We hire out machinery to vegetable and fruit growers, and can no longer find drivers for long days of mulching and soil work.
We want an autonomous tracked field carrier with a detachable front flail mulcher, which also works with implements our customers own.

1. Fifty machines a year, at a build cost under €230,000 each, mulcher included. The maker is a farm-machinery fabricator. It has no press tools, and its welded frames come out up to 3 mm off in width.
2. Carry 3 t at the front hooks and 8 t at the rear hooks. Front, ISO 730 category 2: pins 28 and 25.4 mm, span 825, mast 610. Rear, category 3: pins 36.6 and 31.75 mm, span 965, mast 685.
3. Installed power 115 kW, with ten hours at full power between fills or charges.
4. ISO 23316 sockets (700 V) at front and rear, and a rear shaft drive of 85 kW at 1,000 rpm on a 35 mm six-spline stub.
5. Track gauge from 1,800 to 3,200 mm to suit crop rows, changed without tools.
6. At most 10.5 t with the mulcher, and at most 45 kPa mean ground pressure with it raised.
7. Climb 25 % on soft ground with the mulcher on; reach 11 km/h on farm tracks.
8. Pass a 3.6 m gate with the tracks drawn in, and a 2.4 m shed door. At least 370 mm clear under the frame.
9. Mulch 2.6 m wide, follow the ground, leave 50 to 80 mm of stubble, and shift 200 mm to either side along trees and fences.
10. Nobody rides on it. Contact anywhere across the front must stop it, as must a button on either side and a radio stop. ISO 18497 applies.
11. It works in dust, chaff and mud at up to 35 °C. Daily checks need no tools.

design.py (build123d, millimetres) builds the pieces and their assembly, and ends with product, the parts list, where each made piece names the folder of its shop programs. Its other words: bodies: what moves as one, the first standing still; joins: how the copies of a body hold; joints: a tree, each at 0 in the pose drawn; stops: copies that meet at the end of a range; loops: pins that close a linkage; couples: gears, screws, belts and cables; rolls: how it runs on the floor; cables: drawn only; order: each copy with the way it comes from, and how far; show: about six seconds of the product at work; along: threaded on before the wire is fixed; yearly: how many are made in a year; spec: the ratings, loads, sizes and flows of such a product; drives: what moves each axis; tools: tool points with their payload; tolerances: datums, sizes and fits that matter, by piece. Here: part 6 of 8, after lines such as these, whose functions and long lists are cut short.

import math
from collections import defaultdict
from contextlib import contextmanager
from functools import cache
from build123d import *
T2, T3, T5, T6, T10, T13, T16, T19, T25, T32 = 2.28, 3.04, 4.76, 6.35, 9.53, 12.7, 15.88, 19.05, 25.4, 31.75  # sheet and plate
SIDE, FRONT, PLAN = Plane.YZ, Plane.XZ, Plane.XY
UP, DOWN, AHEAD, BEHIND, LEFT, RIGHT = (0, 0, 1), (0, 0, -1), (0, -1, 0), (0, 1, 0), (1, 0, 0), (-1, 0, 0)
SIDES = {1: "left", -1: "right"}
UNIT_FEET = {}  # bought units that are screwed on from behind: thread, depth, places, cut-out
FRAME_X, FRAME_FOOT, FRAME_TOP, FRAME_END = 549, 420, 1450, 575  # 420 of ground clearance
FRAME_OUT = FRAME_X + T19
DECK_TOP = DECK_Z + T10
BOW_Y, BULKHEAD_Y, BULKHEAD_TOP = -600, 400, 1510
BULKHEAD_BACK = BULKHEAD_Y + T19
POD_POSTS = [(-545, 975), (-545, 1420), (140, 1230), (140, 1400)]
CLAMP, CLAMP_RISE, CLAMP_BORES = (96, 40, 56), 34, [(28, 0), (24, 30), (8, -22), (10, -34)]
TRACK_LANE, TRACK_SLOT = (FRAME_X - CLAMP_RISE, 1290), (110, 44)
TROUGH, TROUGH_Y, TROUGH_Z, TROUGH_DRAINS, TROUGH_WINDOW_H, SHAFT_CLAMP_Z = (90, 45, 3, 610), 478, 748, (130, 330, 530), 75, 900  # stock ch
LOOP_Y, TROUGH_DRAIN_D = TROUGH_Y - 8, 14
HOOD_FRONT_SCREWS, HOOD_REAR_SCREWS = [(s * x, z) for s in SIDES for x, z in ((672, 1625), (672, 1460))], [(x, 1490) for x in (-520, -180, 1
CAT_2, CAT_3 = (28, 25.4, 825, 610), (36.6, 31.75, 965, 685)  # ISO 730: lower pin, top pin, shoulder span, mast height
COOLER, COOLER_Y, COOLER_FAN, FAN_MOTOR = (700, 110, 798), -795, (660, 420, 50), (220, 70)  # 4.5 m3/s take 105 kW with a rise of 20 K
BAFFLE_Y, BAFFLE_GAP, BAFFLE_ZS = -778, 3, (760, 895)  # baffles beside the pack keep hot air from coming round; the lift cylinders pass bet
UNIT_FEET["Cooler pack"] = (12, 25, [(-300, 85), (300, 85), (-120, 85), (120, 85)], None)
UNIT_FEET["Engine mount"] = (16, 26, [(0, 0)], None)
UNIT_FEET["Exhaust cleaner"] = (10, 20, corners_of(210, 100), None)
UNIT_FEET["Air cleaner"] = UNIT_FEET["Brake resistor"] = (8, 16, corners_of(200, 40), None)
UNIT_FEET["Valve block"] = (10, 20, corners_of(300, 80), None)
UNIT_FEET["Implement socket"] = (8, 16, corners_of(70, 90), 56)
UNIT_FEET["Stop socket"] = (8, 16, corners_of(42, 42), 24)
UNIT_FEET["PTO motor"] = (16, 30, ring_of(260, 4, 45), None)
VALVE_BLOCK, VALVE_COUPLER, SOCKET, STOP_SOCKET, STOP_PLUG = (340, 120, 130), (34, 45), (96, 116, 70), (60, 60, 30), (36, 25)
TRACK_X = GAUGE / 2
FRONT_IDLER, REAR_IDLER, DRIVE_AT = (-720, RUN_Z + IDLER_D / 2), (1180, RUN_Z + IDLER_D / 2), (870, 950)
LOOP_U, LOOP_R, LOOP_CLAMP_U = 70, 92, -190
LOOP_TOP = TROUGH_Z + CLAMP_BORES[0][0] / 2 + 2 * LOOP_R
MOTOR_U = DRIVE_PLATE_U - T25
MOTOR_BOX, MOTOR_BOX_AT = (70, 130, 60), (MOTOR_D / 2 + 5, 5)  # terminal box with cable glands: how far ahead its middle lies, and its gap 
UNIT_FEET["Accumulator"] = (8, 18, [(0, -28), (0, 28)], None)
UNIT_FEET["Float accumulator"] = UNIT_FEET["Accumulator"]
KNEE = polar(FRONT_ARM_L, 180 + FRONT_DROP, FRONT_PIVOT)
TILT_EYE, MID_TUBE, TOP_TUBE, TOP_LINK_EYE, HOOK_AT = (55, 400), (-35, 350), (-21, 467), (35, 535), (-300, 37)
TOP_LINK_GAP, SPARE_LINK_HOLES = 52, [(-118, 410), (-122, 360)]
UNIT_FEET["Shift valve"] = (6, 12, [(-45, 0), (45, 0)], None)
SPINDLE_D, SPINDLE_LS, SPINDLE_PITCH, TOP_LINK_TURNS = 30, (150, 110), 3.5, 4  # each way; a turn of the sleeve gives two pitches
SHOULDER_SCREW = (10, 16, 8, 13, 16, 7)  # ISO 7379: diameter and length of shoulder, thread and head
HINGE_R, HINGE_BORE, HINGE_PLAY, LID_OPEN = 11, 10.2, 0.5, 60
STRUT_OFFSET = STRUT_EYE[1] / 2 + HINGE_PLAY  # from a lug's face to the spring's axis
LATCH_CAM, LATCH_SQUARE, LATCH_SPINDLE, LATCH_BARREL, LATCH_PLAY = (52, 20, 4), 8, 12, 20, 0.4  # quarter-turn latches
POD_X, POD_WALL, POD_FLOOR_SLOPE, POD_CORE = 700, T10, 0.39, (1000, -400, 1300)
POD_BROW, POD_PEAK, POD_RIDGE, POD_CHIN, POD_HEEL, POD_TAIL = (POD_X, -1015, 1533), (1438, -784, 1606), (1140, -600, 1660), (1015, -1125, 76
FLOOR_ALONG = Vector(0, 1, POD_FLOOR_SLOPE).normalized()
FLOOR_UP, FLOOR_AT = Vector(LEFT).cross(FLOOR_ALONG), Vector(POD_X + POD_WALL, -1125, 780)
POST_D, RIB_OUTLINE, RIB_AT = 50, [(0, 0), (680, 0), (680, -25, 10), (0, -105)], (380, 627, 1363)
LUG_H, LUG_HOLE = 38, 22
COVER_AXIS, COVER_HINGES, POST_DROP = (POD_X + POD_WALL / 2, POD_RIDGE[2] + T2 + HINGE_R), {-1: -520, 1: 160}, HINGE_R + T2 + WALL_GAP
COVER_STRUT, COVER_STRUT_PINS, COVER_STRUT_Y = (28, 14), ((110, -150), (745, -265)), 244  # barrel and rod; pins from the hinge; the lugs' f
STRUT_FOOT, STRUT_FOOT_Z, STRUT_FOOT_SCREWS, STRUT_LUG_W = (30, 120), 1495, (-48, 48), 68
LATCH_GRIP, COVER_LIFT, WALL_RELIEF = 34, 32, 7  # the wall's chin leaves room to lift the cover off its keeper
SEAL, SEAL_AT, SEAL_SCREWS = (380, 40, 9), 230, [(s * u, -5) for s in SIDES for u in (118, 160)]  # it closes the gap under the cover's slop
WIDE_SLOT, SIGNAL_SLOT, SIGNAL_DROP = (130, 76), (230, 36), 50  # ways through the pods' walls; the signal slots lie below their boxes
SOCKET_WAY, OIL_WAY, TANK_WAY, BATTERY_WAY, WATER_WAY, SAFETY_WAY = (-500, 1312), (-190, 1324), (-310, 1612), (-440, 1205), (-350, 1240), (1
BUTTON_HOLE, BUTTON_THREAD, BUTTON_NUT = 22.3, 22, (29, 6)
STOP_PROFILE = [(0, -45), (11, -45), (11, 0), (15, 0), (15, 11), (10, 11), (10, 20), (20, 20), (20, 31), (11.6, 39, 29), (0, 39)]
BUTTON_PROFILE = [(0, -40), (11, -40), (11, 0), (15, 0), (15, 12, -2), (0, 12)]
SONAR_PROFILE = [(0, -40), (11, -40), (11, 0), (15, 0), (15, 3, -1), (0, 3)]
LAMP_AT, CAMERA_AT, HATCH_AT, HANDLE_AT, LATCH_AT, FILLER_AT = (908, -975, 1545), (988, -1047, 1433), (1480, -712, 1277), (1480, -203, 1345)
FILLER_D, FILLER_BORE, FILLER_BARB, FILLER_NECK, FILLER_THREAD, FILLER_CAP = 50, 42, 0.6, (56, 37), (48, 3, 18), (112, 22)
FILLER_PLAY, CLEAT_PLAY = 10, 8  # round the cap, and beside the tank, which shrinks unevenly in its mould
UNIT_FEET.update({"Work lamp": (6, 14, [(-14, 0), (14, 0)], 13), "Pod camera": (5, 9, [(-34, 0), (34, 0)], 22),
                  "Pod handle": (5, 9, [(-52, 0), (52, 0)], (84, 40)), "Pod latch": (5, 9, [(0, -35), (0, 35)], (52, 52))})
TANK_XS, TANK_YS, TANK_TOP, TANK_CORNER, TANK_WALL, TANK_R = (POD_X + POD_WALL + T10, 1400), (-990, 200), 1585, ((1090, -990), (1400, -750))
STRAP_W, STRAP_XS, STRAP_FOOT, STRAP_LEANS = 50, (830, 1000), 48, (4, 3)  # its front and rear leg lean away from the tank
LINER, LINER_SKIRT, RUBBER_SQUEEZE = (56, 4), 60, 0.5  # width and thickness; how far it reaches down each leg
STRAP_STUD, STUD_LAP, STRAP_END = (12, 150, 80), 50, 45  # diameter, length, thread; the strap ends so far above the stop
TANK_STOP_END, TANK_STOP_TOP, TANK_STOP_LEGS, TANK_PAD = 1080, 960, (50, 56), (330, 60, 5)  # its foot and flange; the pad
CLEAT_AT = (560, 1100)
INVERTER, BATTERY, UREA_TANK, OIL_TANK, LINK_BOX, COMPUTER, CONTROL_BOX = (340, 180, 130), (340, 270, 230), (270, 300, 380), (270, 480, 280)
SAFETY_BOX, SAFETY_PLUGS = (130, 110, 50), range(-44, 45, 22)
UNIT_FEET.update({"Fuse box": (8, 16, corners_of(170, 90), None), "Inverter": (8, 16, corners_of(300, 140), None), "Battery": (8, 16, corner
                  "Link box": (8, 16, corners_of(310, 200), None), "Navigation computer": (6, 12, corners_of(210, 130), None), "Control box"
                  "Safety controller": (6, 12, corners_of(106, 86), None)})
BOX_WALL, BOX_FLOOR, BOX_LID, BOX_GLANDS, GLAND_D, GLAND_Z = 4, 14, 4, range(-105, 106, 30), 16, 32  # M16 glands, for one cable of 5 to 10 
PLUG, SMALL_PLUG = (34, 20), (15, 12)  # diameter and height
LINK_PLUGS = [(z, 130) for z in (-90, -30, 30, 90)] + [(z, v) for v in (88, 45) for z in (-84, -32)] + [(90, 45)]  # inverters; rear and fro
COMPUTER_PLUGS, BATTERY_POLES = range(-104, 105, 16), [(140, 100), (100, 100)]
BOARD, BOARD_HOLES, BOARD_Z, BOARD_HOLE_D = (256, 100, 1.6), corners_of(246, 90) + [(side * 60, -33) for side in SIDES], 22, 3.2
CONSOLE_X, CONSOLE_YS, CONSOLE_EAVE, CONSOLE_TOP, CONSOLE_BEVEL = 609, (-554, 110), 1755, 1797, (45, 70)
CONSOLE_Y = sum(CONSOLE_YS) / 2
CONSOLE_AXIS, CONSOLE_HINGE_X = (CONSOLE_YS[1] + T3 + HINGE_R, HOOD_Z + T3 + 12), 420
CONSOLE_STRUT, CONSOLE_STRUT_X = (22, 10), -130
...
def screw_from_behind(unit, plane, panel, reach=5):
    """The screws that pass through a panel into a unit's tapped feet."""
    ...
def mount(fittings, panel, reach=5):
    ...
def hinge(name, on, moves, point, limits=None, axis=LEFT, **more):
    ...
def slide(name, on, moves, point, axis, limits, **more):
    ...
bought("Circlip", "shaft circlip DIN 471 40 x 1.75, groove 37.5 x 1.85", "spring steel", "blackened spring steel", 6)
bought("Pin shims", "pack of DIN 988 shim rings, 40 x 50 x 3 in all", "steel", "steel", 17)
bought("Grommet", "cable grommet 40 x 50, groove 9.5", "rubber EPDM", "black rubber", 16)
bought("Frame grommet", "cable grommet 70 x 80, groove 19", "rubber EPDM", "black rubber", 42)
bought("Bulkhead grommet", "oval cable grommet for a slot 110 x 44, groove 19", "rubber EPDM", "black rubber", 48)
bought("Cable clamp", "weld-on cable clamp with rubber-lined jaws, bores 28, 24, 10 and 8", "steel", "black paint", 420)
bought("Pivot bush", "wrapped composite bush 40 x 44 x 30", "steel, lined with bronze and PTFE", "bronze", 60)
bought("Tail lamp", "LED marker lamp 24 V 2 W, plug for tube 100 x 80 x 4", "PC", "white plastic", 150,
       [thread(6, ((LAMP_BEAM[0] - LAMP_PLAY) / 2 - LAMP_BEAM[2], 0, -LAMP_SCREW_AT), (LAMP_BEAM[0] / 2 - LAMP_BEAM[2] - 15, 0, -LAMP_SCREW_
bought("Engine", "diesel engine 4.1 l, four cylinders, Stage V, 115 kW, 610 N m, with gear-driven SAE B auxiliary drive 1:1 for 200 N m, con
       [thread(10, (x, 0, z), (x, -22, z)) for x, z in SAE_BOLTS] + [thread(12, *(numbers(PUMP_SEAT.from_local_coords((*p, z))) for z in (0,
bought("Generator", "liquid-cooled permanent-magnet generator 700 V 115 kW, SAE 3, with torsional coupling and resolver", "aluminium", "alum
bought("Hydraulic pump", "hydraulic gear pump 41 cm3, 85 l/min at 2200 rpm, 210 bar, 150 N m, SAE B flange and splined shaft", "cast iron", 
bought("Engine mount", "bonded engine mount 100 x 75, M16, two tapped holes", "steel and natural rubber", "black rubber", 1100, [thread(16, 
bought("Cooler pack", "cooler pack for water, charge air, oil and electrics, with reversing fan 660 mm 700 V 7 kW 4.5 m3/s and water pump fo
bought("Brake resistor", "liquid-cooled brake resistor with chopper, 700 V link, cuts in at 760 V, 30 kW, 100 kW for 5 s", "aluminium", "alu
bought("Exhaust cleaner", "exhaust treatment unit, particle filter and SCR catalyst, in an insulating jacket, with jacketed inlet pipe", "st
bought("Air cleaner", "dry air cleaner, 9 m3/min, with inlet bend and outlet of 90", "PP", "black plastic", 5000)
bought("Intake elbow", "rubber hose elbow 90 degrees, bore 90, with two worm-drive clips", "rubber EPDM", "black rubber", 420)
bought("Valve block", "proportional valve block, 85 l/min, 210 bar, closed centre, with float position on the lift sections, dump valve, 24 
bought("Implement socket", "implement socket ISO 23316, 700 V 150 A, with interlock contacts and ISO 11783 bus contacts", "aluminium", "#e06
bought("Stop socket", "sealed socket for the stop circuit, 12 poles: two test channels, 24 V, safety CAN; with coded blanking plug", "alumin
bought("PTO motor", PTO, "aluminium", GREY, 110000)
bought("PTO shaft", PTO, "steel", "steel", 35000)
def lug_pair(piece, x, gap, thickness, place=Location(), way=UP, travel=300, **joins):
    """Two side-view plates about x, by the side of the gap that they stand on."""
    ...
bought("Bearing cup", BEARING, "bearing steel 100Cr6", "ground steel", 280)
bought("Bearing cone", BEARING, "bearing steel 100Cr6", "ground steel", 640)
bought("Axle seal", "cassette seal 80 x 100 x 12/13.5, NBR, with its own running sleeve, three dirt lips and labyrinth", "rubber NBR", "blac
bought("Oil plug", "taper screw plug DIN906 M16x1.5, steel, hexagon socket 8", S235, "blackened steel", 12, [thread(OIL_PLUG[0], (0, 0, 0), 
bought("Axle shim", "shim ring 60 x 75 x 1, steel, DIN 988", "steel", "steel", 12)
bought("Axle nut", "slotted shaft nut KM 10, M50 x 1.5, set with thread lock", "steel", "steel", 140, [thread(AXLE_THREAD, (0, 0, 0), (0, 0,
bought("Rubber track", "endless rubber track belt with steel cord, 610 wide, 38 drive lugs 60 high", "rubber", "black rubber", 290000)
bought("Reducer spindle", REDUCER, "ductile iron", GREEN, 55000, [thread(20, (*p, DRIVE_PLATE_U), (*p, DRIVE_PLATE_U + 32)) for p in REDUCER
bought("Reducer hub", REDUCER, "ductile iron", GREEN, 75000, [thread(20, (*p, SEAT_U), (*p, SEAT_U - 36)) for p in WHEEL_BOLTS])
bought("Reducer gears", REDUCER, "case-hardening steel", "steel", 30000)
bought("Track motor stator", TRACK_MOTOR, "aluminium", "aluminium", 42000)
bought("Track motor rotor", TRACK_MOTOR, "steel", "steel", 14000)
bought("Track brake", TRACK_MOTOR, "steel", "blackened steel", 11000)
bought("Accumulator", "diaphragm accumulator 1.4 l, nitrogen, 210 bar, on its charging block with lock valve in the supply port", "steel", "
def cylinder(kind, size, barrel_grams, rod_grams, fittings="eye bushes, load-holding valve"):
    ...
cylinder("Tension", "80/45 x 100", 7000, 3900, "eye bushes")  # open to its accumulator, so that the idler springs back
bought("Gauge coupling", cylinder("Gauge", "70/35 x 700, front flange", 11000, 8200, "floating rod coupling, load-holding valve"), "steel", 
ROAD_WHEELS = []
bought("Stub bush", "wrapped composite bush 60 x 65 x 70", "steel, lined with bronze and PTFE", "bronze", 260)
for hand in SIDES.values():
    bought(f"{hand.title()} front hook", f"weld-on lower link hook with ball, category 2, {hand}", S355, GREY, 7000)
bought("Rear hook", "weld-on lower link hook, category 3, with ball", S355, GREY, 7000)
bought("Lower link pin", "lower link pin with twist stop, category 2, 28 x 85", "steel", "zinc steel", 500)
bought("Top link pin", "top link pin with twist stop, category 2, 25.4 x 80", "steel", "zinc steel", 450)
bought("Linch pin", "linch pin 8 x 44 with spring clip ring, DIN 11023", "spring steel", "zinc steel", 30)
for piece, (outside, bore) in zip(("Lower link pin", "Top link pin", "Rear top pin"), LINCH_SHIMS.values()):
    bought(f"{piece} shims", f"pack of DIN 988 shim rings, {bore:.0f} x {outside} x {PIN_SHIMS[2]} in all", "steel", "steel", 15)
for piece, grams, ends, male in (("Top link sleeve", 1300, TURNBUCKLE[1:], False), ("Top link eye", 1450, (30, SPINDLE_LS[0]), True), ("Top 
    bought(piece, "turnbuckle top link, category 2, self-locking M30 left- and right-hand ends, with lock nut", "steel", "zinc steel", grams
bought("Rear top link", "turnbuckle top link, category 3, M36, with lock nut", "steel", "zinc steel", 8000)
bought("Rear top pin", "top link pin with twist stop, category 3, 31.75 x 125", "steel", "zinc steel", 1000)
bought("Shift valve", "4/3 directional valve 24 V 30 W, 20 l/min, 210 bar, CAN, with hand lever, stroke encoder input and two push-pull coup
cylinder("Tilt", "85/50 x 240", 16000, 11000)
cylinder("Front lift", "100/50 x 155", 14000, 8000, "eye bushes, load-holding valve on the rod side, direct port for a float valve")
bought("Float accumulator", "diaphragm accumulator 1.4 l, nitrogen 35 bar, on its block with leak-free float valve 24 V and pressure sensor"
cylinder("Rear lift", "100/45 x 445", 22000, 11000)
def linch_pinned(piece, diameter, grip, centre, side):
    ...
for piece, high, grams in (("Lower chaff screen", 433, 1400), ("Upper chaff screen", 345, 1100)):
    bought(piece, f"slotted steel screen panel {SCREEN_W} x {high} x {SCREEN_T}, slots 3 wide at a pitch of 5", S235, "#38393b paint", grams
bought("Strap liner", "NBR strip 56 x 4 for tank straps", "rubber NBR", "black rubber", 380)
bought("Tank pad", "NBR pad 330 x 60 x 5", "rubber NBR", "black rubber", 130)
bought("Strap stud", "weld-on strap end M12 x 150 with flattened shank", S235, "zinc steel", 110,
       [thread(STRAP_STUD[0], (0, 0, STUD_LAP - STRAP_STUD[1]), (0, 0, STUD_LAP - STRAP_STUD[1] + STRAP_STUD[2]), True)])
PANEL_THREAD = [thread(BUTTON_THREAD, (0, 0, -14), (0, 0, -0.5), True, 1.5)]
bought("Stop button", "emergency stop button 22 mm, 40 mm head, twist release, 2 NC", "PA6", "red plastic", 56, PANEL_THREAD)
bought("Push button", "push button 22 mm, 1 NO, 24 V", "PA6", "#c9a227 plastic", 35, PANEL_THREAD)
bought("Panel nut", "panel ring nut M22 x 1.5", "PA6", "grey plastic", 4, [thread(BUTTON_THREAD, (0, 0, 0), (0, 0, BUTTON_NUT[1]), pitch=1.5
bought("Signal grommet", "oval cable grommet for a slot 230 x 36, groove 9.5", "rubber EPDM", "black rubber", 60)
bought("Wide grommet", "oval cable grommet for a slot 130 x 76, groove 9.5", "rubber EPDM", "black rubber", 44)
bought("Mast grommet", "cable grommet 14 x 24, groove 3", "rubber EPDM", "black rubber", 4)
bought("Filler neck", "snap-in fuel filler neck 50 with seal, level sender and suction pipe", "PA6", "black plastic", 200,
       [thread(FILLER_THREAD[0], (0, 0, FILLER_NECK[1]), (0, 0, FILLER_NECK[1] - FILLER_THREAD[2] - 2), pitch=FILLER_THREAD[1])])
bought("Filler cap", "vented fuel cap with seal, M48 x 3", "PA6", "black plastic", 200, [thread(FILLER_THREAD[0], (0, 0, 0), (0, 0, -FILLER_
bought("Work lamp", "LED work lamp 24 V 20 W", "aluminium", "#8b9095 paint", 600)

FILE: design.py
bought("Pod camera", "dome camera, Ethernet, 24 V 4 W", "aluminium", "black paint", 350)
bought("Service hatch", "flush service hatch 166 x 164 with push lock, frame for bonding", "aluminium", POD_WHITE, 550)
bought("Pod handle", "recessed handle 120 x 56", "PA6", "black plastic", 70)
POD_LATCH, CONSOLE_CATCH = "recessed quarter-turn T-handle latch 86 x 86, with spring detent", "quarter-turn latch 80 x 44 with long barrel and spring detent"
bought("Pod latch", POD_LATCH, "zinc", "black paint", 300)
for piece, name, grip, grams in (("Latch handle", POD_LATCH, LATCH_GRIP, 80), ("Catch handle", CONSOLE_CATCH, catch_grip(), 110)):
    bought(piece, name, "zinc", "black paint", grams, [thread(6, (0, 0, 0.2 - grip - LATCH_CAM[2]), (0, 0, 15 - grip - LATCH_CAM[2]))])
bought("Latch cam", "cam 52 x 4 for quarter-turn latches, square 8", "steel", "zinc steel", 34)
bought("Cover seal", "EPDM lip seal on an aluminium rail, 380 x 40 x 9", "aluminium", "black rubber", 260, [thread(6, (*p, 0), (*p, SEAL[2])) for p in SEAL_SCREWS])
bought("Shoulder screw", "shoulder screw ISO 7379, 10 x 16, M8, with nylon patch", "steel", "blackened steel", 25, [thread(SHOULDER_SCREW[2], (0, 0, 0), (0, 0, -SHOULDER_SCREW[3]), True)])
for kind, name, grams in (("Cover", "gas spring 28/14, 1400 N, stroke 180, with eyes", (800, 380)), ("Console", "gas spring 22/10, 600 N, stroke 152, with eyes", (420, 190))):
    bought(f"{kind} strut barrel", name, "steel", "black paint", grams[0])
    bought(f"{kind} strut rod", name, "steel, hard chromed", "chrome", grams[1])
bought("Inverter", "liquid-cooled inverter 700 V, 200 A rated, 350 A peak, CAN, safe torque off", "aluminium", "aluminium", 15000)
bought("Fuse box", "24 V fuse box with remote battery isolator and bolt-in fuses 250, 20, 15 and 10 A", "PA6", "black plastic", 1800)
bought("Battery", "starter battery 24 V 95 Ah in its tray", "PP", "black plastic", 52000)
bought("Urea tank", "urea tank 30 l with dosing pump 24 V, heater and level sender", "HDPE", "white plastic", 7000)
bought("Oil tank", "hydraulic oil tank 36 l with return filter", "steel", "black paint", 18000)
bought("Link box", "700 V distribution box with fuses, precharge, main contactor 24 V coil, a contactor and interlock loop for each socket, and insulation monitor", "aluminium", "#e0661c paint", 16000)
bought("Navigation computer", "navigation computer and vehicle controller 24 V 60 W, CAN and Ethernet", "aluminium", "black paint", 3000)
bought("Safety controller", "mobile safety controller PL d, 24 V 10 W, pulse-tested two-channel inputs, two-channel speed inputs for two motors, monitored reset, three safe high-side outputs, CAN safety", "aluminium", "#d9b300 paint", 900)
ENCLOSURE = "die-cast enclosure 300 x 160 x 74, IP 67, with eight M16 glands and vent"
bought("Control box", ENCLOSURE, "aluminium", "grey paint", 2100, [thread(3, (*p, BOARD_Z), (*p, BOARD_Z - 9)) for p in BOARD_HOLES] + [thread(5, (*p, CONTROL_BOX[2]), (*p, CONTROL_BOX[2] - 10)) for p in UNIT_FEET["Control box"][2]])
bought("Control box lid", "lid of die-cast enclosure 300 x 160, with gasket", "aluminium", "grey paint", 520)
bought("Lidar", "lidar scanner, 16 lines, 360 degrees, 24 V 8 W", "aluminium", "#c9ced3 paint", 830)

bought("Mast spacer nut", "hexagon spacer M6 x 50, tapped at both ends", "stainless steel 304", "stainless steel", 28,
       [thread(6, (s * MAST_W / 2, 0, 0), (s * (MAST_W / 2 - SPACER_THREAD), 0, 0)) for s in SIDES])
bought("Satellite dish", "RTK satellite receiver with antenna, 24 V 5 W", "ASA", "white plastic", 1300)
bought("Satellite dome", "satellite heading antenna", "ASA", "white plastic", 700)
bought("Radio", "mobile data and radio stop module with antennas, 24 V 10 W", "ASA", "white plastic", 900)
bought("Light bar", "LED status light bar 24 V 6 W, for a window 296 x 30", "PC", "#35e08a plastic", 220, [thread(6, (*p, -T3), (*p, -T3 - LIGHT_BAR[2])) for p in LIGHT_SCREWS])
bought("Whip antenna", "whip antenna 868 MHz for the radio stop", "PA6", "black plastic", 40)
bought("Console catch", CONSOLE_CATCH, "zinc", "black paint", 280)
bought("Intake duct", "air intake hood 116 with screened mouth and lip seal for a hose of 100", "PP", "#3a4658 plastic", 400)


def panel_mount(fittings, panel):
    """Buttons and sensors in 22 mm holes, each with its ring nut."""
    for unit, plane in fittings:
        put(unit, plane, plane.z_dir, 60)
        put("Panel nut", plane.location * Pos(0, 0, -panel - BUTTON_NUT[1]), -plane.z_dir, 45)


def fit_latch(name, unit, handle, seat, panel, reach=5):
    """A latch on the lid that is being built. Its handle is a body of its own."""
    pair = put_unit([(unit, seat, None), (handle, seat, name)], seat.z_dir, 150)
    screw_from_behind(unit, seat, panel, reach)
    hinge(name, open_bodies[-1], name, seat.origin, axis=seat.z_dir, holds_by=pair)


def fit_cam(name, seat, grip):
    with body(name):
        put("Latch cam", seat.offset(-grip), -seat.z_dir, 10)
        screws("Cap screw", 6, 12, seat.offset(-grip - LATCH_CAM[2]).location * Rot(180, 0, 0), [(0, 0)])


def shoulder_screw(on, seat, way):
    """Its shoulder bears on a tapped plate of a body, and its head lies that way."""
    with body(on):
        put("Shoulder screw", at(seat, way), way, 35)


def fit_strut(kind, lid, pins, place, way):
    """A lid's gas spring. place has its origin on the hinge, in the spring's plane, and the lid opens about its z."""
    ends = [place.from_local_coords((*p, 0)) for p in pins]
    along = (ends[1] - ends[0]).normalized()
    pair = put_unit([(f"{kind} strut {part}", at(end, along, place.z_dir), f"{lid} strut {part}") for part, end in zip(("barrel", "rod"), ends)], way, 100)
    hinge(f"{lid} strut swivel", "frame", f"{lid} strut barrel", ends[0], axis=place.z_dir)
    slide(f"{lid} strut stroke", f"{lid} strut barrel", f"{lid} strut rod", ends[1], along, (0, round(strut_lengths(pins)[1], 1)))
    LOOPS.append({"between": [f"{lid} strut rod", lid], "at": numbers(ends[1]), "axis": numbers(place.z_dir)})
    return pair, ends


def lid_hinge(lid, place, latches, strut, shut):
    hinge(lid, "frame", lid, place.origin, (0, LID_OPEN), place.z_dir, holds_by=strut, after={latch: 90 for latch in latches})
    STOPS.extend({"joint": lid, "at": angle, "between": pair} for angle, pair in ((0, shut), (LID_OPEN, strut[::-1])))


def cover_section(side, y):
    return Plane((side * COVER_AXIS[0], y, COVER_AXIS[1]), x_dir=(side, 0, 0), z_dir=(0, -side, 0))


def weld_cover_seats(side, wall, floor):
    (_, latch), = pod_fittings(side)["lower"]
    along = (latch.origin.Y - FLOOR_AT.Y - FLOOR_UP.Y * LUG_H) / FLOOR_ALONG.Y
    across = (LATCH_PLAY - LATCH_GRIP - latch.to_local_coords(on_floor(side, 0, along).offset(LUG_H).origin).Z) / abs(latch.z_dir.X)
    put("Latch keeper", Plane(on_floor(side, across, along).origin, x_dir=FLOOR_ALONG * side, z_dir=(side, 0, 0)), FLOOR_UP, 50, weld=floor)
    put_all("Pod hinge post", [cover_section(side, y) for y in COVER_HINGES.values()], UP, 60, weld=wall)


def hang_cover(side, wall):
    hand, out, inward, fittings, cover = SIDES[side].title(), (side, 0, 0), (-side, 0, 0), pod_fittings(side), f"{SIDES[side]} cover"
    section = lambda y: cover_section(side, y)
    (_, latch), = fittings["lower"]
    put("Cover seal", seal_seat(side), UP, 100)
    screws("Button screw", 6, 16, *facing(-side, side * POD_X, seal_screws()))
    with body(cover), group(f"{SIDES[side]} pod cover", [(0, 0, COVER_LIFT), (side * 850, 0, 0)]):
        upper = put(f"{hand} upper skin")
        lower = put(f"{hand} lower skin", way=DOWN, weld=upper)
        roof = put(f"{hand} pod roof", weld=upper)
        shoulder = put(f"{hand} pod shoulder", weld=[upper, roof])
        plane = on_facet(pod_hull(1), "back", POD_TAIL)
        back = put("Pod back", plane if side > 0 else flipped(plane, T2), BEHIND, weld=[upper, roof, shoulder])
        lugs = [put("Cover lug", lug, inward, 50, weld=sheet) for lug, sheet in zip(pod_lugs(side), (lower, back))]
        put_all("Hinge knuckle", [section(y + end * (T13 + HINGE_PLAY)) for end, y in COVER_HINGES.items()], UP, 30, weld=roof)
        put("Cover rib", section(COVER_STRUT_Y + T10 * (side < 0)), (-side, 0, -0.3), 60, weld=[upper, shoulder])
        mount([*fittings["upper"], *fittings["roof"]], T2)
        put("Service hatch", fittings["hatch"], -fittings["hatch"].z_dir, 20, glue=upper)
        panel_mount(fittings["buttons"], T2)
        fit_latch(f"{SIDES[side]} latch", "Pod latch", "Latch handle", latch, T2)
        fit_cam(f"{SIDES[side]} latch", latch, LATCH_GRIP)
        strut, ends = fit_strut("Cover", cover, COVER_STRUT_PINS, section(COVER_STRUT_Y - STRUT_OFFSET), AHEAD)
        with body("frame"), group(f"{SIDES[side]} strut bracket", inward, 200):
            foot = put("Strut foot", at((side * (POD_X + POD_WALL), STRUT_SCREWS[0][0], STRUT_FOOT_Z), out))
            put("Strut lug", section(COVER_STRUT_Y + T10 * (side > 0)), out, 30, weld=foot)
        for on, end in zip(("frame", cover), ends):
            shoulder_screw(on, end + Vector(0, STRUT_OFFSET, 0), AHEAD)
    for end, y in COVER_HINGES.items():
        shoulder_screw("frame", section(y + end * T13 / 2).origin, (0, end, 0))
    screws("Button screw", 8, 20, *facing(-side, side * POD_X, STRUT_SCREWS))
    lid_hinge(cover, section(0), [f"{SIDES[side]} latch"], strut, [lugs[0], wall])


def strap_tank(wall, floor):
    seat, (length, height, thick), d = stud_seat(), TANK_PAD, STRAP_STUD[0]
    stop = put("Tank stop", weld=[wall, floor])
    put("Tank pad", at((TANK_STOP_END - 5 - length / 2, TANK_YS[0] - thick + RUBBER_SQUEEZE, TANK_STOP_TOP - 22 - height / 2), BEHIND, LEFT), BEHIND, 20, glue=stop)
    tank = put("Diesel tank", way=[(0, 0, 45), (10, 0, 0), (0, 0, 900)])  # past the hinge posts
    for x in STRAP_XS:
        with group(f"tank strap at {x}", [seat.z_dir * 70, (0, 0, 800)]):
            strap = put("Tank strap", Pos(x, 0, 0))
            put("Strap stud", seat.location * Pos(x, 0, STRAP_END), -seat.y_dir, 30, weld=strap)
            put("Strap liner", Pos(x, 0, 0), DOWN, 100, glue=strap)
    put_all("Strap pad", [strap_foot().location * Pos(x, 0, T2) for x in STRAP_XS], FLOOR_ALONG, 50)
    bolted("Cap screw", 8, 30, strap_foot().offset(T2 + T10), [(x, LUG_HOLE) for x in STRAP_XS], T10 + T2 + T5)
    places = [(x, 0) for x in STRAP_XS]
    under = washers(d, Plane(seat.offset(-T6).location * Rot(180, 0, 0)), places, 55)
    BOUGHT[f"Lock nut M{d}"] = {"bought": f"ISO7040 M{d}"}
    put_all(f"Lock nut M{d}", [under.location * Pos(*p) for p in places], under.z_dir, 50)
    return tank


def build_pod(side):
    hand, out = SIDES[side].title(), (side, 0, 0)
    flip = lambda plane, t: plane.location if side > 0 else flipped(plane, t)
    with group(f"{SIDES[side]} pod", out, 400):
        wall = put(f"{hand} pod wall")
        floor = put(f"{hand} pod floor", way=out, weld=wall)
        for along in RIB_AT:
            put("Pod rib", flip(Plane(on_floor(1, 0, along).offset(-T5).origin, x_dir=LEFT, z_dir=-FLOOR_ALONG), T10), -FLOOR_UP, weld=[wall, floor])
        put_all("Pod post", [at((side * FRAME_OUT, *p), out) for p in POD_POSTS], (-side, 0, 0), 50, weld=wall)
        weld_cover_seats(side, wall, floor)
        if side > 0:
            cleats = [on_floor(1, x - FLOOR_AT.X, along).origin for x in (TANK_XS[0] - T10, TANK_XS[1] + CLEAT_PLAY) for along in CLEAT_AT]
            put_all("Cover lug", [Plane(p, x_dir=FLOOR_ALONG, z_dir=LEFT) for p in cleats], FLOOR_UP, 100, weld=floor)
            tank = strap_tank(wall, floor)
            put("Filler neck", Pos(*FILLER_AT, TANK_TOP), UP, 40, snap=tank)
            put("Signal grommet", at((POD_X, *TANK_WAY), LEFT), RIGHT, 30)
        else:
            put_all("Grommet", [at((-POD_X, *way), RIGHT) for way in power_ways()], out, 30)
            put_all("Signal grommet", [at((-POD_X, *way), RIGHT) for way in SIGNAL_WAYS], out, 30)
            put_all("Wide grommet", [at((-POD_X, *way), RIGHT, along) for way, along in ((SOCKET_WAY, UP), (OIL_WAY, BEHIND))], out, 30)
            mount(WALL_FITTINGS, POD_WALL)
            box = WALL_FITTINGS[1][1]
            put("Stop circuit board", box.offset(BOARD_Z), out, 80)
            screws("Cap screw", 3, 8, box.offset(BOARD_Z + BOARD[2]), BOARD_HOLES)
            put("Control box lid", box.offset(CONTROL_BOX[2]), out, 30)
            screws("Cap screw", 5, 12, box.offset(CONTROL_BOX[2] + BOX_LID), UNIT_FEET["Control box"][2])
            for unit, plane in sorted(FLOOR_FITTINGS, key=lambda f: -f[1].origin.X):
                put(unit, plane, [FLOOR_UP * (LUG_H + 5), (side * 800, 0, 0)])  # over the latch's keeper
                screw_from_behind(unit, plane, T5)
        hang_cover(side, wall)
        if side > 0:
            put("Filler cap", Pos(*FILLER_AT, TANK_TOP + FILLER_NECK[1]), UP, 60)
    screws("Hex bolt", 16, 40, *facing(-side, side * FRAME_X, POD_POSTS))


def build_hood():
    with group("grille", [(0, -150, 0), (0, 0, 1100)]):
        brow = put("Grille brow")
        chin = put("Grille chin", Location(), DOWN, 100, weld=brow)
        sides = [put(f"{hand.title()} grille side", Location(), (s, 0, 0), weld=[brow, chin]) for s, hand in SIDES.items()]
        for k, piece, frame in ((1, "Lower chaff screen", chin), (2, "Upper chaff screen", brow)):
            put(piece, grille_facet(k)[0], BEHIND, 60, weld=frame)  # tacked round its rim
        for piece, k, feet in LOUVRES:
            put_all(piece, [grille_facet(k)[0].location * Pos(0, foot, -LOUVRE_GAP) * Rot(-LOUVRE_LEAN, 0, 0) for foot in feet], BEHIND, 60, weld=sides)
        for side, plate in zip(SIDES, sides):
            put("Peg lug", Plane((side * (GRILLE_X + T3), BOW_Y, GRILLE_LUG_Z), x_dir=(0, 0, -side), z_dir=AHEAD), BEHIND, 50, weld=plate)
            put("Grille baffle", Pos(0, BAFFLE_Y, 0) * Rot(0, 0, 90 - 90 * side), (-side, 0, 0), 50, weld=plate)
    screws("Cap screw", 8, 20, washers(8, FRONT.offset(T10 - BOW_Y), GRILLE_SCREWS), GRILLE_SCREWS)
    screws("Button screw", 8, 16, PLAN.offset(GRILLE_LINE[-1][1] + T3), GRILLE_TOP_SCREWS)
    console, fittings = Pos(0, CONSOLE_Y, 0), console_fittings()
    turns, section = [console * Rot(0, 0, a) for a in (0, 180)], lambda x: Plane((x, *CONSOLE_AXIS), x_dir=AHEAD, z_dir=RIGHT)
    units = [(unit, Plane(place * plane.location)) for place, sheet in ((console, "shell"), *((t, "end") for t in turns)) for unit, plane in fittings[sheet]]
    catches = {f"{hand} catch": plane for hand, plane in zip(SIDES.values(), (plane for unit, plane in units if unit == "Console catch"))}
    lugs = [section(CONSOLE_STRUT_X + STRUT_OFFSET).from_local_coords((*p, 0)) for p in CONSOLE_STRUT_PINS]
    with group("hood", [(0, 0, 42), (0, -8, 0), (0, 0, 400)]):
        hood = put("Hood")
        put_all("Hood hinge post", [at((s * CONSOLE_HINGE_X, *CONSOLE_AXIS), LEFT) for s in SIDES], UP, 30, weld=hood)
        put("Cover lug", at(lugs[0] - Vector(0, 0, LUG_HOLE), LEFT), UP, 30, weld=hood)
        mount([DUCT_FITTING], T3, 100)
        strut, _ = fit_strut("Console", "console", CONSOLE_STRUT_PINS, section(CONSOLE_STRUT_X), RIGHT)
        shoulder_screw("frame", lugs[0], RIGHT)
        with body("console"), group("console", UP, 200):
            shell = put("Console", console)
            ends = {side: put("Console end", place, (side, 0, 0), weld=shell) for place, side in zip(turns, SIDES)}
            for place, way in zip(turns, SIDES):
                for side, seat in ((1, corner_seat().location), (-1, flipped(corner_seat(), T3))):
                    put("Console corner", place * seat, (way * side, -way, 0), 30, weld=[shell, ends[way * side]])
            put_all("Hinge knuckle", [at((s * (CONSOLE_HINGE_X + T13 + HINGE_PLAY), *CONSOLE_AXIS), RIGHT, UP) for s in SIDES], BEHIND, 30, weld=shell)
            put("Cover lug", at(lugs[1] + Vector(0, 0, LUG_HOLE), LEFT, AHEAD), DOWN, 30, weld=shell)
            foot = Pos(0, MAST_Y, CONSOLE_TOP + T3)
            mast = put_all("Mast side", [foot * Rot(0, 0, a) for a in (0, 180)], UP, 300, weld=shell)
            for piece, z in (("Mast head", MAST_H - MAST_HEAD / 2), ("Mast rung", MAST_RUNG[1])):
                put(piece, foot * Pos(0, T5 - MAST_DEPTH / 2, z), AHEAD, 60, weld=mast)
            cap = Plane((0, MAST_Y, CONSOLE_TOP + T3 + MAST_H))
            put("Mast cap", cap, weld=mast)
            put("Mast grommet", Pos(*MAST_WAY, CONSOLE_TOP + T3) * Rot(180, 0, 0), DOWN, 30)
            mount([("Lidar", cap.offset(T5))], T5)
            for place in MAST_SPACERS:
                put("Mast spacer nut", foot * Pos(0, *place), BEHIND, 120)
                for side in SIDES:
                    screws("Button screw", 6, 16, *facing(side, side * (MAST_W / 2 + T5), [(MAST_Y + place[0], CONSOLE_TOP + T3 + place[1])]))
            mount([(unit, plane) for unit, plane in units if unit not in ("Console catch", "Light bar")], T3, 100)
            for seat in (plane for unit, plane in units if unit == "Light bar"):
                put("Light bar", seat, -seat.z_dir, 20)
                screws("Button screw", 6, 12, seat, LIGHT_SCREWS)
            for name, seat in catches.items():
                fit_latch(name, "Console catch", "Catch handle", seat, T3, 100)
        for side in SIDES:
            shoulder_screw("frame", (side * (CONSOLE_HINGE_X + T13 / 2), *CONSOLE_AXIS), (side, 0, 0))
        shoulder_screw("console", lugs[1], RIGHT)
        for name, seat in catches.items():
            fit_cam(name, seat, catch_grip())
    lid_hinge("console", section(0), catches, strut, [shell, hood])
    screws("Button screw", 8, 16, FRONT.offset(T3 - BOW_Y), HOOD_FRONT_SCREWS)
    screws("Button screw", 8, 16, Plane((0, BULKHEAD_BACK + T3, 0), x_dir=RIGHT, z_dir=BEHIND), HOOD_REAR_SCREWS)


MULCHER_GREY = "#3b3f43 paint"
made(S355, MULCHER_GREY, "Mulcher deck", "Front lip", "Roller scraper", "Left end plate", "Right end plate", "Roller arm", "Front bracket", "Rear bracket", "Shift sleeve", "Shift lug", "Shift gusset", "Headstock cheek", "Hitch lug", "Gable", "Verge", "Ridge plate",
     "Slot filler", "Shelf wall", "Bar shelf", "Jack lug", "Flap hanger", "Stand holder", "Drum tube", "Journal", "Drive journal", "Roller journal", "Flail holder", "Balance weight", "Trim weight", "Bumper arm")
made(S235, MULCHER_GREY, "Gable cover", "Headstock roof", "Ridge strap", "Flap rod")
made(WEAR, MULCHER_GREY, "Skid", "Cutting bar", "Toothed bar")
made(S355, "chrome", "Carrier tube", "Tube flag")
made(S355, BLACK, "Motor flange", "Motor neck", "Motor foot")
made(S235, "#7d8a95 zinc steel", "Flap", "Flap eye")
made(S235, "#cfe6f2 paint", "Parking stand")
made(DC01, SLATE, "Guard top", "Guard foot", "Guard face")
made(S235, SLATE, "Bumper middle", "Left bumper wing", "Right bumper wing", "Bumper corner", "Bumper end")
made("foam", "#3f454d plastic", "Middle pad", "Left pad", "Right pad")
FLANGE_BEARING = "flanged spherical roller bearing unit, shaft 60, bolts 143 apart, with locking collar"
ROTOR_MOTOR = "liquid-cooled permanent-magnet motor 700 V 60 kW, 290 N m rated, 500 N m peak, 2200 rpm, with resolver and built-in inverter"
bought("Bearing housing", FLANGE_BEARING, "cast iron", MULCHER_GREY, 3600)
bought("Bearing insert", FLANGE_BEARING, "bearing steel 100Cr6", "steel", 1600)
OVAL_BEARING = "oval flange bearing unit UCFL 210, shaft 50, bolts 157 apart, triple-lip seals, with set screws"
bought("Roller housing", OVAL_BEARING, "cast iron", MULCHER_GREY, 1600)
bought("Roller insert", OVAL_BEARING, "bearing steel 100Cr6", "steel", 780)
bought("Mulcher motor", ROTOR_MOTOR, "aluminium", "#2f8f5a paint", 75000)
bought("Mulcher motor rotor", ROTOR_MOTOR, "steel", "steel", 35000)
cylinder("Shift", "40/25 x 550, front flange", 6000, 2900, "M16 rod end, load-holding valve")
BOUGHT["Shift rod"]["threads"] = [thread(SHIFT_STUD[0], (0, 0, T10), (0, 0, SHIFT_STUD[1]), True)]
bought("Slide bush", "flanged plain bush for a tube of 89, 98.3 x 100, with wiper lip", "acetal (POM)", "black plastic", 210)
bought("Tube plug", "ribbed rubber end plug for tube 89 x 8", "rubber EPDM", "black rubber", 45)
bought("Flail", "forged hammer flail 132 wide, hardened, bevelled edge", "boron steel", "blackened steel", 2200)
bought("Flail bush", "hardened flail bush 25 x 16.2 x 42", "case-hardening steel", "blackened steel", 94)
bought("Flail bolt", "hexagon bolt with plain shank ISO 4014 M16 x 100, class 10.9", "steel", "zinc steel", 195, [thread(16, (0, 0, FLAIL_BOLT[2] - FLAIL_BOLT[1]), (0, 0, -FLAIL_BOLT[1]), True)])
bought("Pulley", "V-belt pulley 5 x SPB 212 with taper clamping bush, bore 50", "cast iron", "blackened steel", 15000)
bought("Key", "parallel key DIN 6885 A 14 x 9 x 80", "steel C45", "steel", 76)
bought("V belt", "banded raw-edge V-belt 5 x XPB 1600", "rubber", "black rubber", 1750)
bought("Data recorder", "mulcher controller and data recorder with vibration and speed sensors, ISO 11783, ports for motor, ultrasonic sensors and camera, 24 V 5 W", "aluminium", "black paint", 1200)
bought("Stop junction box", "passive safety junction box IP 67, eight M12 ports: six in series on two channels, two with 24 V and safety CAN", "PBT-GF30", "#d9b300 plastic", 450)
bought("Contact strip", "safety contact strip 900 long, two normally closed channels, 24 V", "rubber EPDM", "black rubber", 400)
bought("Ultrasonic sensor", "ultrasonic sensor M22, 24 V 1 W, with bus in and out", "PA6", "black plastic", 45, PANEL_THREAD)
bought("Radar", "safety radar 77 GHz, PL d, safety CAN, 24 V 5 W", "PBT-GF30", "#30363d plastic", 450)
bought("Bumper camera", "camera, Ethernet, 24 V 3 W", "aluminium", "black paint", 220)
bought("Guard grommet", "cable grommet 12 x 22, groove 16", "rubber EPDM", "black rubber", 8)
bought("Cheek grommet", "cable grommet 40 x 50, groove 12.7", "rubber EPDM", "black rubber", 19)
BOUGHT["Thin nut M16"] = {"bought": "ISO4035 M16"}
MULCHER = Pos(0, *ROTOR_AT)

def build_drum(centre, journals):
    """A tube with its left and right journal."""
    tube = put("Drum tube", MULCHER * Pos(0, *centre))
    return tube, {s: put(piece, MULCHER * at((s * TUBE_L / 2, *centre), (s, 0, 0)), (s, 0, 0), 100, weld=tube) for s, piece in zip(SIDES, journals)}


def fit_bearings(name, centre, x, journals, kind, bolts):
    for side, journal in journals.items():
        seat = MULCHER * at((side * x, *centre), (side, 0, 0))
        _, insert = put_unit([(f"{kind} housing", seat, None), (f"{kind} insert", seat, name)], (side, 0, 0), 200)
        JOINS.append([insert, journal, "press"])  # a slip fit, which the collar's set screws lock
        screws("Hex bolt", 16, 35, seat * Pos(0, 0, FLANGE_UNIT[2]), bolts)
    hinge(name, "mulcher", name, (MULCHER * Pos(0, *centre)).position)


def mulcher_side(side, x, places):
    return facing(side, side * x, [(y + ROTOR_AT[0], z + ROTOR_AT[1]) for y, z in places])


def build_headstock():
    """The headstock with its cylinder is set on the housing, and the carrier tubes are pushed through both."""
    flange, collar = (MULCHER * at((x, *SHIFT_RAM_AT), LEFT) for x in (CHEEK_X + T13 + SHIFT_RAM_FLANGE[2], SHIFT_LUG_X))
    with body("headstock"), group("headstock", [(-SHIFT_STUD[1] - 6, 0, 0), (0, 0, 400)]):
        with group("headstock frame"):
            first = put("Headstock cheek", slab(1, CHEEK_X, T13) * MULCHER)
            gables = put_all("Gable", [MULCHER * Pos(0, y, 0) for y in GABLE_YS], RIGHT, 100, weld=first)
            cheeks = [first, put("Headstock cheek", slab(-1, CHEEK_X, T13) * MULCHER, RIGHT, weld=gables)]
            sleeves = put_all("Shift sleeve", [MULCHER * Pos(0, *centre) for centre in SHIFT_TUBES], RIGHT, SHIFT_SLEEVE_L, weld=cheeks)
            pitch = math.degrees(math.atan2(GABLE_TOP - GABLE_EAVE, CHEEK_X - RIDGE_X - 6))
            ridges = lug_pair("Ridge plate", 0, TOP_LINK_GAP, T13, MULCHER, weld=gables)
            put_all("Ridge strap", [MULCHER * Pos(0, y, 0) * Rot(0, 0, 90) for y in RIDGE_STRAP_YS], UP, 100, weld=ridges.values())
            for side, ridge in ridges.items():
                put("Hitch lug", slab(side, CHEEK_X + LOWER_GRIP - T13, T13) * MULCHER, (side, 0, 0), 50, weld=sleeves[1])
                put("Headstock roof", MULCHER * Rot(0, 0, -90 * side), (side, 0, 1), weld=ridge)
                for y, gable in zip(GABLE_YS, gables):
                    put("Verge", MULCHER * Pos(side * (CHEEK_X + RIDGE_X + 6) / 2, y, (GABLE_TOP + GABLE_EAVE) / 2) * Rot(0, side * pitch, 0), (0, math.copysign(1, y), 0), 200, weld=gable)
        for side in SIDES:
            out = (side, 0, 0)
            put("Cheek grommet", MULCHER * at((side * CHEEK_X, *CHEEK_WAY), out), out, 30)
            for centre, tube in zip(SHIFT_TUBES, sleeves):
                put("Slide bush", MULCHER * at((side * SHIFT_SLEEVE_L / 2, *centre), out), out, SLIDE_BUSH[0] + 10, press=tube)
        gable = MULCHER * Pos(0, GABLE_YS[0] - T10 / 2, 0)
        put("Gable cover", gable, AHEAD, 100)
        screws("Button screw", 8, 16, gable * FRONT.offset(T3).location, GABLE_SCREWS)
        mount([("Data recorder", Plane(MULCHER * at((-CHEEK_X - T13, *RECORDER_AT), RIGHT)))], T13)
        by = put_unit([("Shift barrel", flange, None), ("Shift rod", collar, "mulcher")], LEFT, SHIFT_RAM_L + 10)
        screws("Cap screw", 12, 35, flange, SHIFT_RAM_BOLTS)
    face = SHIFT_XS[0] - T13 / 2
    for y, z in SHIFT_TUBES:
        middle = MULCHER * Pos(sum(SHIFT_XS) / 2, y, z)
        with group(f"carrier tube at {y}", RIGHT, SHIFT_TUBE_L + 50):
            carrier = put("Carrier tube", middle)
            put("Tube flag", MULCHER * Pos(face - T10, y, z), DOWN, 50, weld=carrier)
            for side in SIDES:
                put("Tube plug", middle * at((side * SHIFT_TUBE_L / 2, 0, 0), (side, 0, 0)), (side, 0, 0), 30, press=carrier)
        screws("Hex bolt", 12, 25, *mulcher_side(-1, T10 - face, [(y, z - FLAG_DROP)]))
    put("Lock nut M16", washers(16, Plane(collar).offset(T19), [(0, 0)], 40), LEFT, 40)
    slide("side shift", "headstock", "mulcher", collar.position, LEFT, SIDE_SHIFT)
    DRIVES.append({"joint": "side shift", "by": by, "rated": 14500, "peak": 16000, "speed": 100, "brake": True})  # pulling


def build_mulcher():
    with body("mulcher"), group("mulcher", AHEAD, 400):
        with group("mulcher housing"):
            deck = put("Mulcher deck", MULCHER)
            edges = [put(piece, MULCHER * deck_facet(k, (DECK_LINE[k][0] + DECK_LINE[k + 1][0]) / 2).offset(-T5).location, way, 100, weld=deck)
                     for piece, k, way in (("Front lip", 0, AHEAD), ("Roller scraper", len(DECK_LINE) - 2, BEHIND))]
            walls = put_all("Shelf wall", [MULCHER * SHELF_SEAT.location * Pos(0, s * (SHELF_BOX[0] - T5) / 2, 0) for s in SIDES], DOWN, 200, weld=deck)
            put_all("Flap hanger", [MULCHER * Pos(s * (FLAP_GROUP * FLAP_PITCH + T5) / 2, 0, 0) for s in SIDES], -SHELF_SEAT.z_dir, 200, weld=[edges[0], walls[1]])
            shelf = put("Bar shelf", MULCHER * CUTTER_SEAT.offset(T13).location, DOWN, 100, weld=walls)
            ends = [put(f"{hand.title()} end plate", slab(s, MULCHER_X, T16) * MULCHER, (s, 0, 0), weld=[deck, *edges, shelf, *walls]) for s, hand in SIDES.items()]
            jack = MULCHER * Pos(MULCHER_OUT, MULCHER_MOTOR_AT[0], JACK_Z)
            put("Jack lug", jack, LEFT, weld=ends[0])
            for piece in ("Front bracket", "Rear bracket"):
                put_all(piece, [Pos(x - T13 / 2, 0, 0) * MULCHER for x in SHIFT_XS], UP, 200, weld=deck)
            lug = put("Shift lug", MULCHER * Pos(SHIFT_LUG_X, 0, 0), UP, 200, weld=deck)
            put_all("Shift gusset", [MULCHER * Pos(SHIFT_LUG_X + T19, s * SHIFT_GUSSET_Y, DECK_CROWN) for s in SIDES], UP, 200, weld=[deck, lug])
            put("Stand holder", Pos(STAND_AT[0] + STAND[0] / 2, 0, 0) * MULCHER, weld=deck)
        flaps = {f"flap {k + 1}": MULCHER * Pos((k - (FLAP_COUNT - 1) / 2) * FLAP_PITCH + (k // FLAP_GROUP - 1) * T5, *FLAP_ROD_AT) for k in range(FLAP_COUNT)}
        for name, place in flaps.items():
            with body(name), group(name, DOWN, 300):
                put("Flap", place, AHEAD, 20, weld=put("Flap eye", place))
        put("Flap rod", MULCHER * Pos(MULCHER_X - FLAP_ROD_L / 2, *FLAP_ROD_AT), RIGHT, 3100)
        screws("Cap screw", ROD_THREAD[0], 30, *mulcher_side(1, MULCHER_OUT, [FLAP_ROD_AT]))
        for name, place in flaps.items():
            hinge(name, "mulcher", name, place.position, slack=True)
        for piece, place, seat, length, xs in (("Toothed bar", COMB_SEAT.offset(-T5 - T13), COMB_SEAT.location, 20, BAR_SCREWS),
                                               ("Cutting bar", CUTTER_SEAT, CUTTER_SEAT.location * Rot(180, 0, 0), 30, CUTTER_SCREWS)):
            put(piece, MULCHER * place.location, DOWN, 500)
            places = [(x, 0) for x in xs]
            screws("Hex bolt", 12, length, washers(12, Plane(MULCHER * seat), places), places)
        put("Guard grommet", MULCHER * at((MULCHER_X, *GUARD_WAY), LEFT), LEFT, 30)
        build_headstock()
        put("Parking stand", MULCHER * Pos(*STAND_AT, STAND_FOOT + STAND_L / 2) * Rot(0, -90, 0), RIGHT, 100)
        screws("Hex bolt", 12, 70, *mulcher_side(-1, STAND[0] / 2 - STAND_AT[0], [(STAND_AT[1], STAND_FOOT + z) for z in STAND_BOLTS]))

        with body("rotor"), group("rotor", DOWN, 500):
            tube, journals = build_drum((0, 0), ("Drive journal", "Journal"))
            seats = [MULCHER * Pos((k - (FLAIL_COUNT - 1) / 2) * FLAIL_PITCH, 0, 0) * Rot(FLAIL_TURN * k, 0, 0) for k in range(FLAIL_COUNT)]
            for seat in seats:
                put_all("Flail holder", [seat * slab(s, FLAIL_BUSH[2] / 2, T16) for s in SIDES], Plane(seat).z_dir, 100, weld=tube)
            for side in SIDES:
                for piece, angle in (("Balance weight", 0), *(("Trim weight", a) for a in TRIM_ANGLES)):
                    seat = MULCHER * Pos(side * WEIGHT_X, 0, 0) * Rot(WEIGHT_ANGLE + 90 - 90 * side + angle, 0, 0)
                    put(piece, seat, Plane(seat).z_dir, 100, weld=tube)
            for k, seat in enumerate(seats, 1):
                pivot, side = seat * Pos(0, 0, FLAIL_PIVOT), 1 if k <= FLAIL_COUNT / 2 else -1
                with group(f"flail {k} on its bush", Plane(seat).z_dir, 100):
                    with body(f"flail {k}"):
                        put("Flail", pivot)
                    put("Flail bush", pivot * at((0, 0, 0), LEFT), LEFT, 100)
                head, nut = (pivot * at((s * (FLAIL_BUSH[2] / 2 + T16), 0, 0), (s, 0, 0)) for s in (side, -side))
                put("Flail bolt", head, (side, 0, 0), FLAIL_BOLT[1] + 5)
                put("Lock nut M16", nut, (-side, 0, 0), 30)
                hinge(f"flail {k}", "rotor", f"flail {k}", pivot.position, slack=True)
        fit_bearings("rotor", (0, 0), MULCHER_OUT, journals, "Bearing", FLANGE_BOLTS)
        with body("support roller"), group("support roller", DOWN, 300):
            roller, roller_journals = build_drum(ROLLER_AT, ["Roller journal"] * 2)
        ROAD_WHEELS.append(["support roller", roller])
        for side in SIDES:
            put("Roller arm", slab(side, MULCHER_OUT, T16) * MULCHER, (side, 0, 0), 120)
            screws("Hex bolt", 16, 35, *mulcher_side(side, MULCHER_OUT + T16, ROLLER_ARM_BOLTS))
            with group(f"{SIDES[side]} skid", DOWN, 250):
                put("Skid", slab(side, MULCHER_OUT, T13) * MULCHER)
                put("Slot filler", slab(side, MULCHER_X, T16) * MULCHER, (-side, 0, 0), 30)
                screws("Hex bolt", 12, 30, *mulcher_side(side, MULCHER_OUT + T13, SLOT_FILLER_BOLTS))
            screws("Hex bolt", 12, 30, *mulcher_side(side, MULCHER_OUT + T13, SKID_BOLTS))
        fit_bearings("support roller", ROLLER_AT, MULCHER_OUT + T16, roller_journals, "Roller", OVAL_BOLTS)

        on_axis = lambda x, way: Plane(MULCHER * at((x, *MULCHER_MOTOR_AT), way))
        seat = on_axis(MOTOR_FACE_X, RIGHT)
        with group("motor on its flange", [(-200, 0, 0), (0, 0, 400)]):
            with group("motor flange"):
                ring = put("Motor flange", seat)
                neck = put("Motor neck", MULCHER * Pos(MULCHER_X - T25 - MOTOR_NECK_L / 2, *MULCHER_MOTOR_AT), LEFT, 50, weld=ring)
                put("Motor foot", on_axis(MULCHER_X, RIGHT), LEFT, 50, weld=neck)
            motor, shaft = put_unit([("Mulcher motor", seat, None), ("Mulcher motor rotor", seat, "mulcher motor rotor")], RIGHT, 300)
            screws("Hex bolt", 12, 40, on_axis(MOTOR_FACE_X + T19, LEFT), UNIT_FEET["Mulcher motor"][2])
        screws("Cap screw", 16, 45, washers(16, on_axis(MULCHER_OUT, LEFT), MOTOR_FOOT_BOLTS), MOTOR_FOOT_BOLTS)
        head = jack * at((JACK_OUT, 0, MULCHER_MOTOR_AT[1] - MOTOR_NOSE[0] / 2 - JACK_SCREW_L - JACK_Z), DOWN)
        with group("jack screw", DOWN, 80):
            screws("Hex bolt", 16, JACK_SCREW_L, head, [(0, 0)], nuts=True)
            put("Thin nut M16", jack * at((JACK_OUT, 0, 0), DOWN), UP, 80)
        pulleys = []
        for name, carrier, centre, way in (("rotor", journals[1], (0, 0), LEFT), ("mulcher motor rotor", shaft, MULCHER_MOTOR_AT, RIGHT)):
            place = MULCHER * at((KEY_Z, *centre), way)
            with body(name):
                put("Key", place, -Plane(place).y_dir, 15)
                pulleys.append(put("Pulley", place, LEFT, 100, press=carrier))  # its taper bush clamps the shaft
        belt = copy_of("V belt", MULCHER * at((KEY_Z, 0, 0), LEFT))
        step([belt], None, 0, in_place="wound")  # laid into the grooves with the motor lowered
        with group("belt guard", LEFT, 250):
            top = put("Guard top", MULCHER)
            foot = put("Guard foot", MULCHER, DOWN, weld=top)
            put("Guard face", MULCHER, LEFT, weld=[top, foot])
            for (wall, _), lug in zip(GUARD_LUGS, guard_lugs()):
                put("Cover lug", MULCHER * lug.location, RIGHT, 50, weld=top if wall == "front" else foot)
            panel_mount([("Stop button", Plane(MULCHER * GUARD_STOP.location))], T2)
        screws("Cap screw", 8, 25, *mulcher_side(-1, -MULCHER_X, guard_screws()))
    hinge("mulcher motor", "mulcher", "mulcher motor rotor", (MULCHER * Pos(0, *MULCHER_MOTOR_AT)).position, axis=RIGHT)  # against the travel: the flails lift the crop up the front
    COUPLES.append({"follows": "rotor", "drive": "mulcher motor", "between": pulleys, "belt": belt})
    DRIVES.append({"joint": "mulcher motor", "by": [motor, shaft], "rated": 290, "peak": 500, "speed": 12000})


def couple_mulcher():
    hooks = (KNEE[0] + HOOK_AT[0], KNEE[1] + HOOK_AT[1])
    along = (Vector(0, *MAST_PIN_AT) - Vector(0, *COUPLER_LINK_AT)).normalized()
    with body("headstock"):
        for side in SIDES:
            linch_pinned("Lower link pin", CAT_2[0], LOWER_GRIP, (side * (CHEEK_X + LOWER_GRIP / 2), *hooks), side)
    near, far = (at((0, *end), along, LEFT) for end in (COUPLER_LINK_AT, MAST_PIN_AT))
    eye, barrel, _ = put_unit([("Top link eye", near, "top link eye"), ("Top link sleeve", near, "top link sleeve"), ("Top link spindle", far, "top link spindle")], UP, 300)
    for on, end in (("coupler", COUPLER_LINK_AT), ("headstock", MAST_PIN_AT)):
        with body(on):
            linch_pinned("Top link pin", CAT_2[1], TOP_GRIP, (0, *end), -1)
    hinge("mulcher pitch", "coupler", "headstock", (0, *hooks), (-5, 5))
    hinge("top link swivel", "coupler", "top link eye", (0, *COUPLER_LINK_AT))
    turns = (-360 * TOP_LINK_TURNS, 360 * TOP_LINK_TURNS)
    hinge("top link", "top link eye", "top link sleeve", near.position, turns, along, type="screw", pitch=-SPINDLE_PITCH, holds_by=[eye, barrel], after={"front lift": 15})
    hinge("top link far end", "top link sleeve", "top link spindle", far.position, turns, along, type="screw", pitch=SPINDLE_PITCH)
    LOOPS.append({"between": ["top link spindle", "headstock"], "at": [0, *MAST_PIN_AT], "axis": list(LEFT)})


def build_bumper():
    bumper = Pos(*BUMPER_AT)
    placed = lambda fittings: [(unit, Plane(bumper * plane.location)) for unit, plane in fittings]
    with body("headstock"):
        with group("bumper", AHEAD, 400):
            shells = {0: put("Bumper middle", bumper)}
            put_all("Bumper arm", [slab(s, CHEEK_X - T13, T13) * MULCHER for s in SIDES], BEHIND, 200, weld=shells[0])
            for side, hand in SIDES.items():
                shells[side] = put(f"{hand.title()} bumper wing", bumper, (side, 0, 0), weld=shells[0])
                for name in ("corner", "end"):
                    plane = bumper_fittings(1)[name][0][1].offset(-T3)
                    put(f"Bumper {name}", bumper * (plane.location if side > 0 else flipped(plane, T3)), (side, -0.3, 0), weld=shells[side])
            for side, shell in shells.items():
                fittings, seat = bumper_fittings(side), bumper * pad_seat(side).location
                panel_mount(placed([*fittings["sensors"], *fittings.get("corner", []), *fittings.get("end", [])]), T3)
                mount(placed(fittings["units"]), T3)
                put("Contact strip", seat * Pos(0, 0, SWITCH_STRIP_Z), -Plane(seat).y_dir, 50, glue=shell)
                put({0: "Middle pad", 1: "Left pad", -1: "Right pad"}[side], seat, -Plane(seat).y_dir, 300, glue=shell)
        for side in SIDES:
            bolted("Hex bolt", 16, 50, *mulcher_side(side, CHEEK_X + T13, BUMPER_BOLTS), 2 * T13)


CABLES = []


def cable(kind, *route, tied_to=0):
    """A cable along corners, which are rounded; a name among them moves the corners after it to that body. Tied to a thicker one, it bends as wide."""
    diameter, finish = kind
    on, corners = "frame", []
    for entry in route:
        if isinstance(entry, str):
            on = entry
        else:
            corners.append((on, Vector(entry)))
    legs = [b - a for (_, a), (_, b) in zip(corners, corners[1:])]
    through = [(*corners[0], legs[0])]
    for (on, corner), before, after in zip(corners[1:], legs, legs[1:]):
        setback = CABLE_BEND * max(diameter, tied_to) * math.tan(math.radians(before.get_angle(after) / 2))
        through += [(on, corner + leg.normalized() * s * max(setback, diameter / 2), leg) for s, leg in ((-1, before), (1, after))]
    through.append((*corners[-1], legs[-1]))
    CABLES.append({"d": diameter, "finish": finish, "through": [[on, [round(v, 1) for v in point], numbers(way.normalized())] for on, point, way in through]})


def beside(route, offset):
    """A route that runs parallel to another, set off from it at its start."""
    points = [Vector(entry) for entry in route if not isinstance(entry, str)]
    legs = [(b - a).normalized() for a, b in zip(points, points[1:])]
    corners = [points[0] + offset]
    for point, before, after in zip(points[1:], legs, [*legs[1:], legs[-1]]):
        mitre = (before + after).normalized()
        corners.append(point + offset - before * (offset.dot(mitre) / before.dot(mitre)))
        offset -= mitre * (2 * offset.dot(mitre))
    return [entry if isinstance(entry, str) else corners.pop(0) for entry in route]


def loom(members, across, *route):
    """Cables and hoses that are tied together; at its start, the loom lies across that way."""
    start, corner = [Vector(entry) for entry in route if not isinstance(entry, str)][:2]
    over = (corner - start).cross(Vector(across)).normalized()
    for kind, (u, v) in members:
        cable(kind, *beside(route, over.cross(corner - start).normalized() * u + over * v), tied_to=members[0][0][0])


def outlet(piece, copy, point, way=UP, reach=40):
    """A terminal of a copy, in the piece's coordinates, and the first corner of the cable that leaves it."""
    place = PLACES[piece][copy - 1]
    return [(place * Pos(Vector(point) + Vector(way) * n)).position for n in (0, reach)]


def inlet(*terminal, **words):
    return outlet(*terminal, **words)[::-1]


def from_behind(piece, copy, reach=28):
    """The terminal of a unit that is wired through its panel."""
    depth = {"Stop button": STOP_PROFILE, "Push button": BUTTON_PROFILE, "Ultrasonic sensor": SONAR_PROFILE, "Light bar": [(0, -T3 - LIGHT_BAR[2])]}.get(piece, [(0, 0)])[0][1]
    return outlet(piece, copy, (0, 0, depth), DOWN, reach)


def daisy_chain(terminals, on="frame"):
    for first, second in zip(terminals, terminals[1:]):
        cable(LEAD, on, *first, *second[::-1])


def moved(point, **to):
    return Vector(*(to.get(axis, value) for axis, value in zip("xyz", point)))


def to_motor(side, kind):
    """Through the bulkhead, down to the trough, and back over it through the track's clamp to a motor's terminal box."""
    (x, z), across, low = TRACK_LANE, dict(CLAMP_BORES)[kind[0]], TROUGH_Z + kind[0] / 2
    y, high, end = LOOP_Y + across, LOOP_TOP, DRIVE_AT[0] - MOTOR_BOX_AT[0] - MOTOR_BOX[0] / 2
    apex, clamp, box = (side * (TRACK_X + u) for u in (LOOP_U + LOOP_R, LOOP_CLAMP_U - CLAMP[1] / 2, MOTOR_U - MOTOR_BOX_AT[1] - MOTOR_BOX[2] / 2 + 5))
    return [(side * x, y, z + across), (side * x, y, low), f"{SIDES[side]} track", (apex, y, low), (apex, y, high), *[(clamp, y, high)] * bool(across),
            (box, y, high + 0.6 * across), (box, end, high + 1.4 * across)]


def track_lane(side, kind, y=270):
    """Where a cable joins the lane that leads to a track."""
    return side * TRACK_LANE[0], y, TRACK_LANE[1] + dict(CLAMP_BORES)[kind[0]]


def cooler_port(side, z, reach=110):
    """A stub on the cooler pack's rear face, beside the fan, and the corner behind it."""
    return outlet("Cooler pack", 1, (side * (COOLER[0] / 2 - 25), COOLER[1] / 2, z - DECK_TOP), BEHIND, reach)


def link_plug(k, reach=75):
    return outlet("Link box", 1, (-LINK_BOX[0] / 2 - PLUG[1], *LINK_PLUGS[k]), RIGHT, reach)


def gland(k):
    """A terminal of the stop circuit board, and the corner below its gland."""
    return outlet("Control box", 1, (BOX_GLANDS[k], 2 - BOARD[1] / 2, GLAND_Z), AHEAD, CONTROL_BOX[1] / 2 + SIGNAL_DROP + 2 - BOARD[1] / 2)


def computer_plug(k):
    return outlet("Navigation computer", 1, (COMPUTER_PLUGS[k], -COMPUTER[1] / 2 - SMALL_PLUG[1], GLAND_Z), AHEAD, SIGNAL_DROP - SMALL_PLUG[1])


def safety_plug(k, end, reach):
    return outlet("Safety controller", 1, (SAFETY_PLUGS[k], end * (SAFETY_BOX[1] / 2 + SMALL_PLUG[1]), GLAND_Z), (0, end, 0), reach)


def into_gap(drop, x=-SIGNAL_X):
    return [*drop, moved(drop[1], x=x)]


def over_engine(drop, x, z=SIGNAL_Z):
    return [*into_gap(drop), moved(drop[1], x=-SIGNAL_X, z=z), moved(drop[1], x=x, z=z)]


def block_top(side, along, depth, reach):
    """A port on top of a side's valve block."""
    return outlet("Valve block", 1 if side > 0 else 2, (along, -side * VALVE_BLOCK[1] / 2, depth), (0, -side, 0), reach)


def block_front(side, up, depth, reach=55):
    """A port in the front end of a side's valve block."""
    return outlet("Valve block", 1 if side > 0 else 2, (-VALVE_BLOCK[0] / 2, -side * up, depth), RIGHT, reach)


def rear_block(across, depth, reach):
    """A port in the lower end of the rear valve block."""
    return inlet("Valve block", 3, (-VALVE_BLOCK[0] / 2, across, depth), RIGHT, reach)
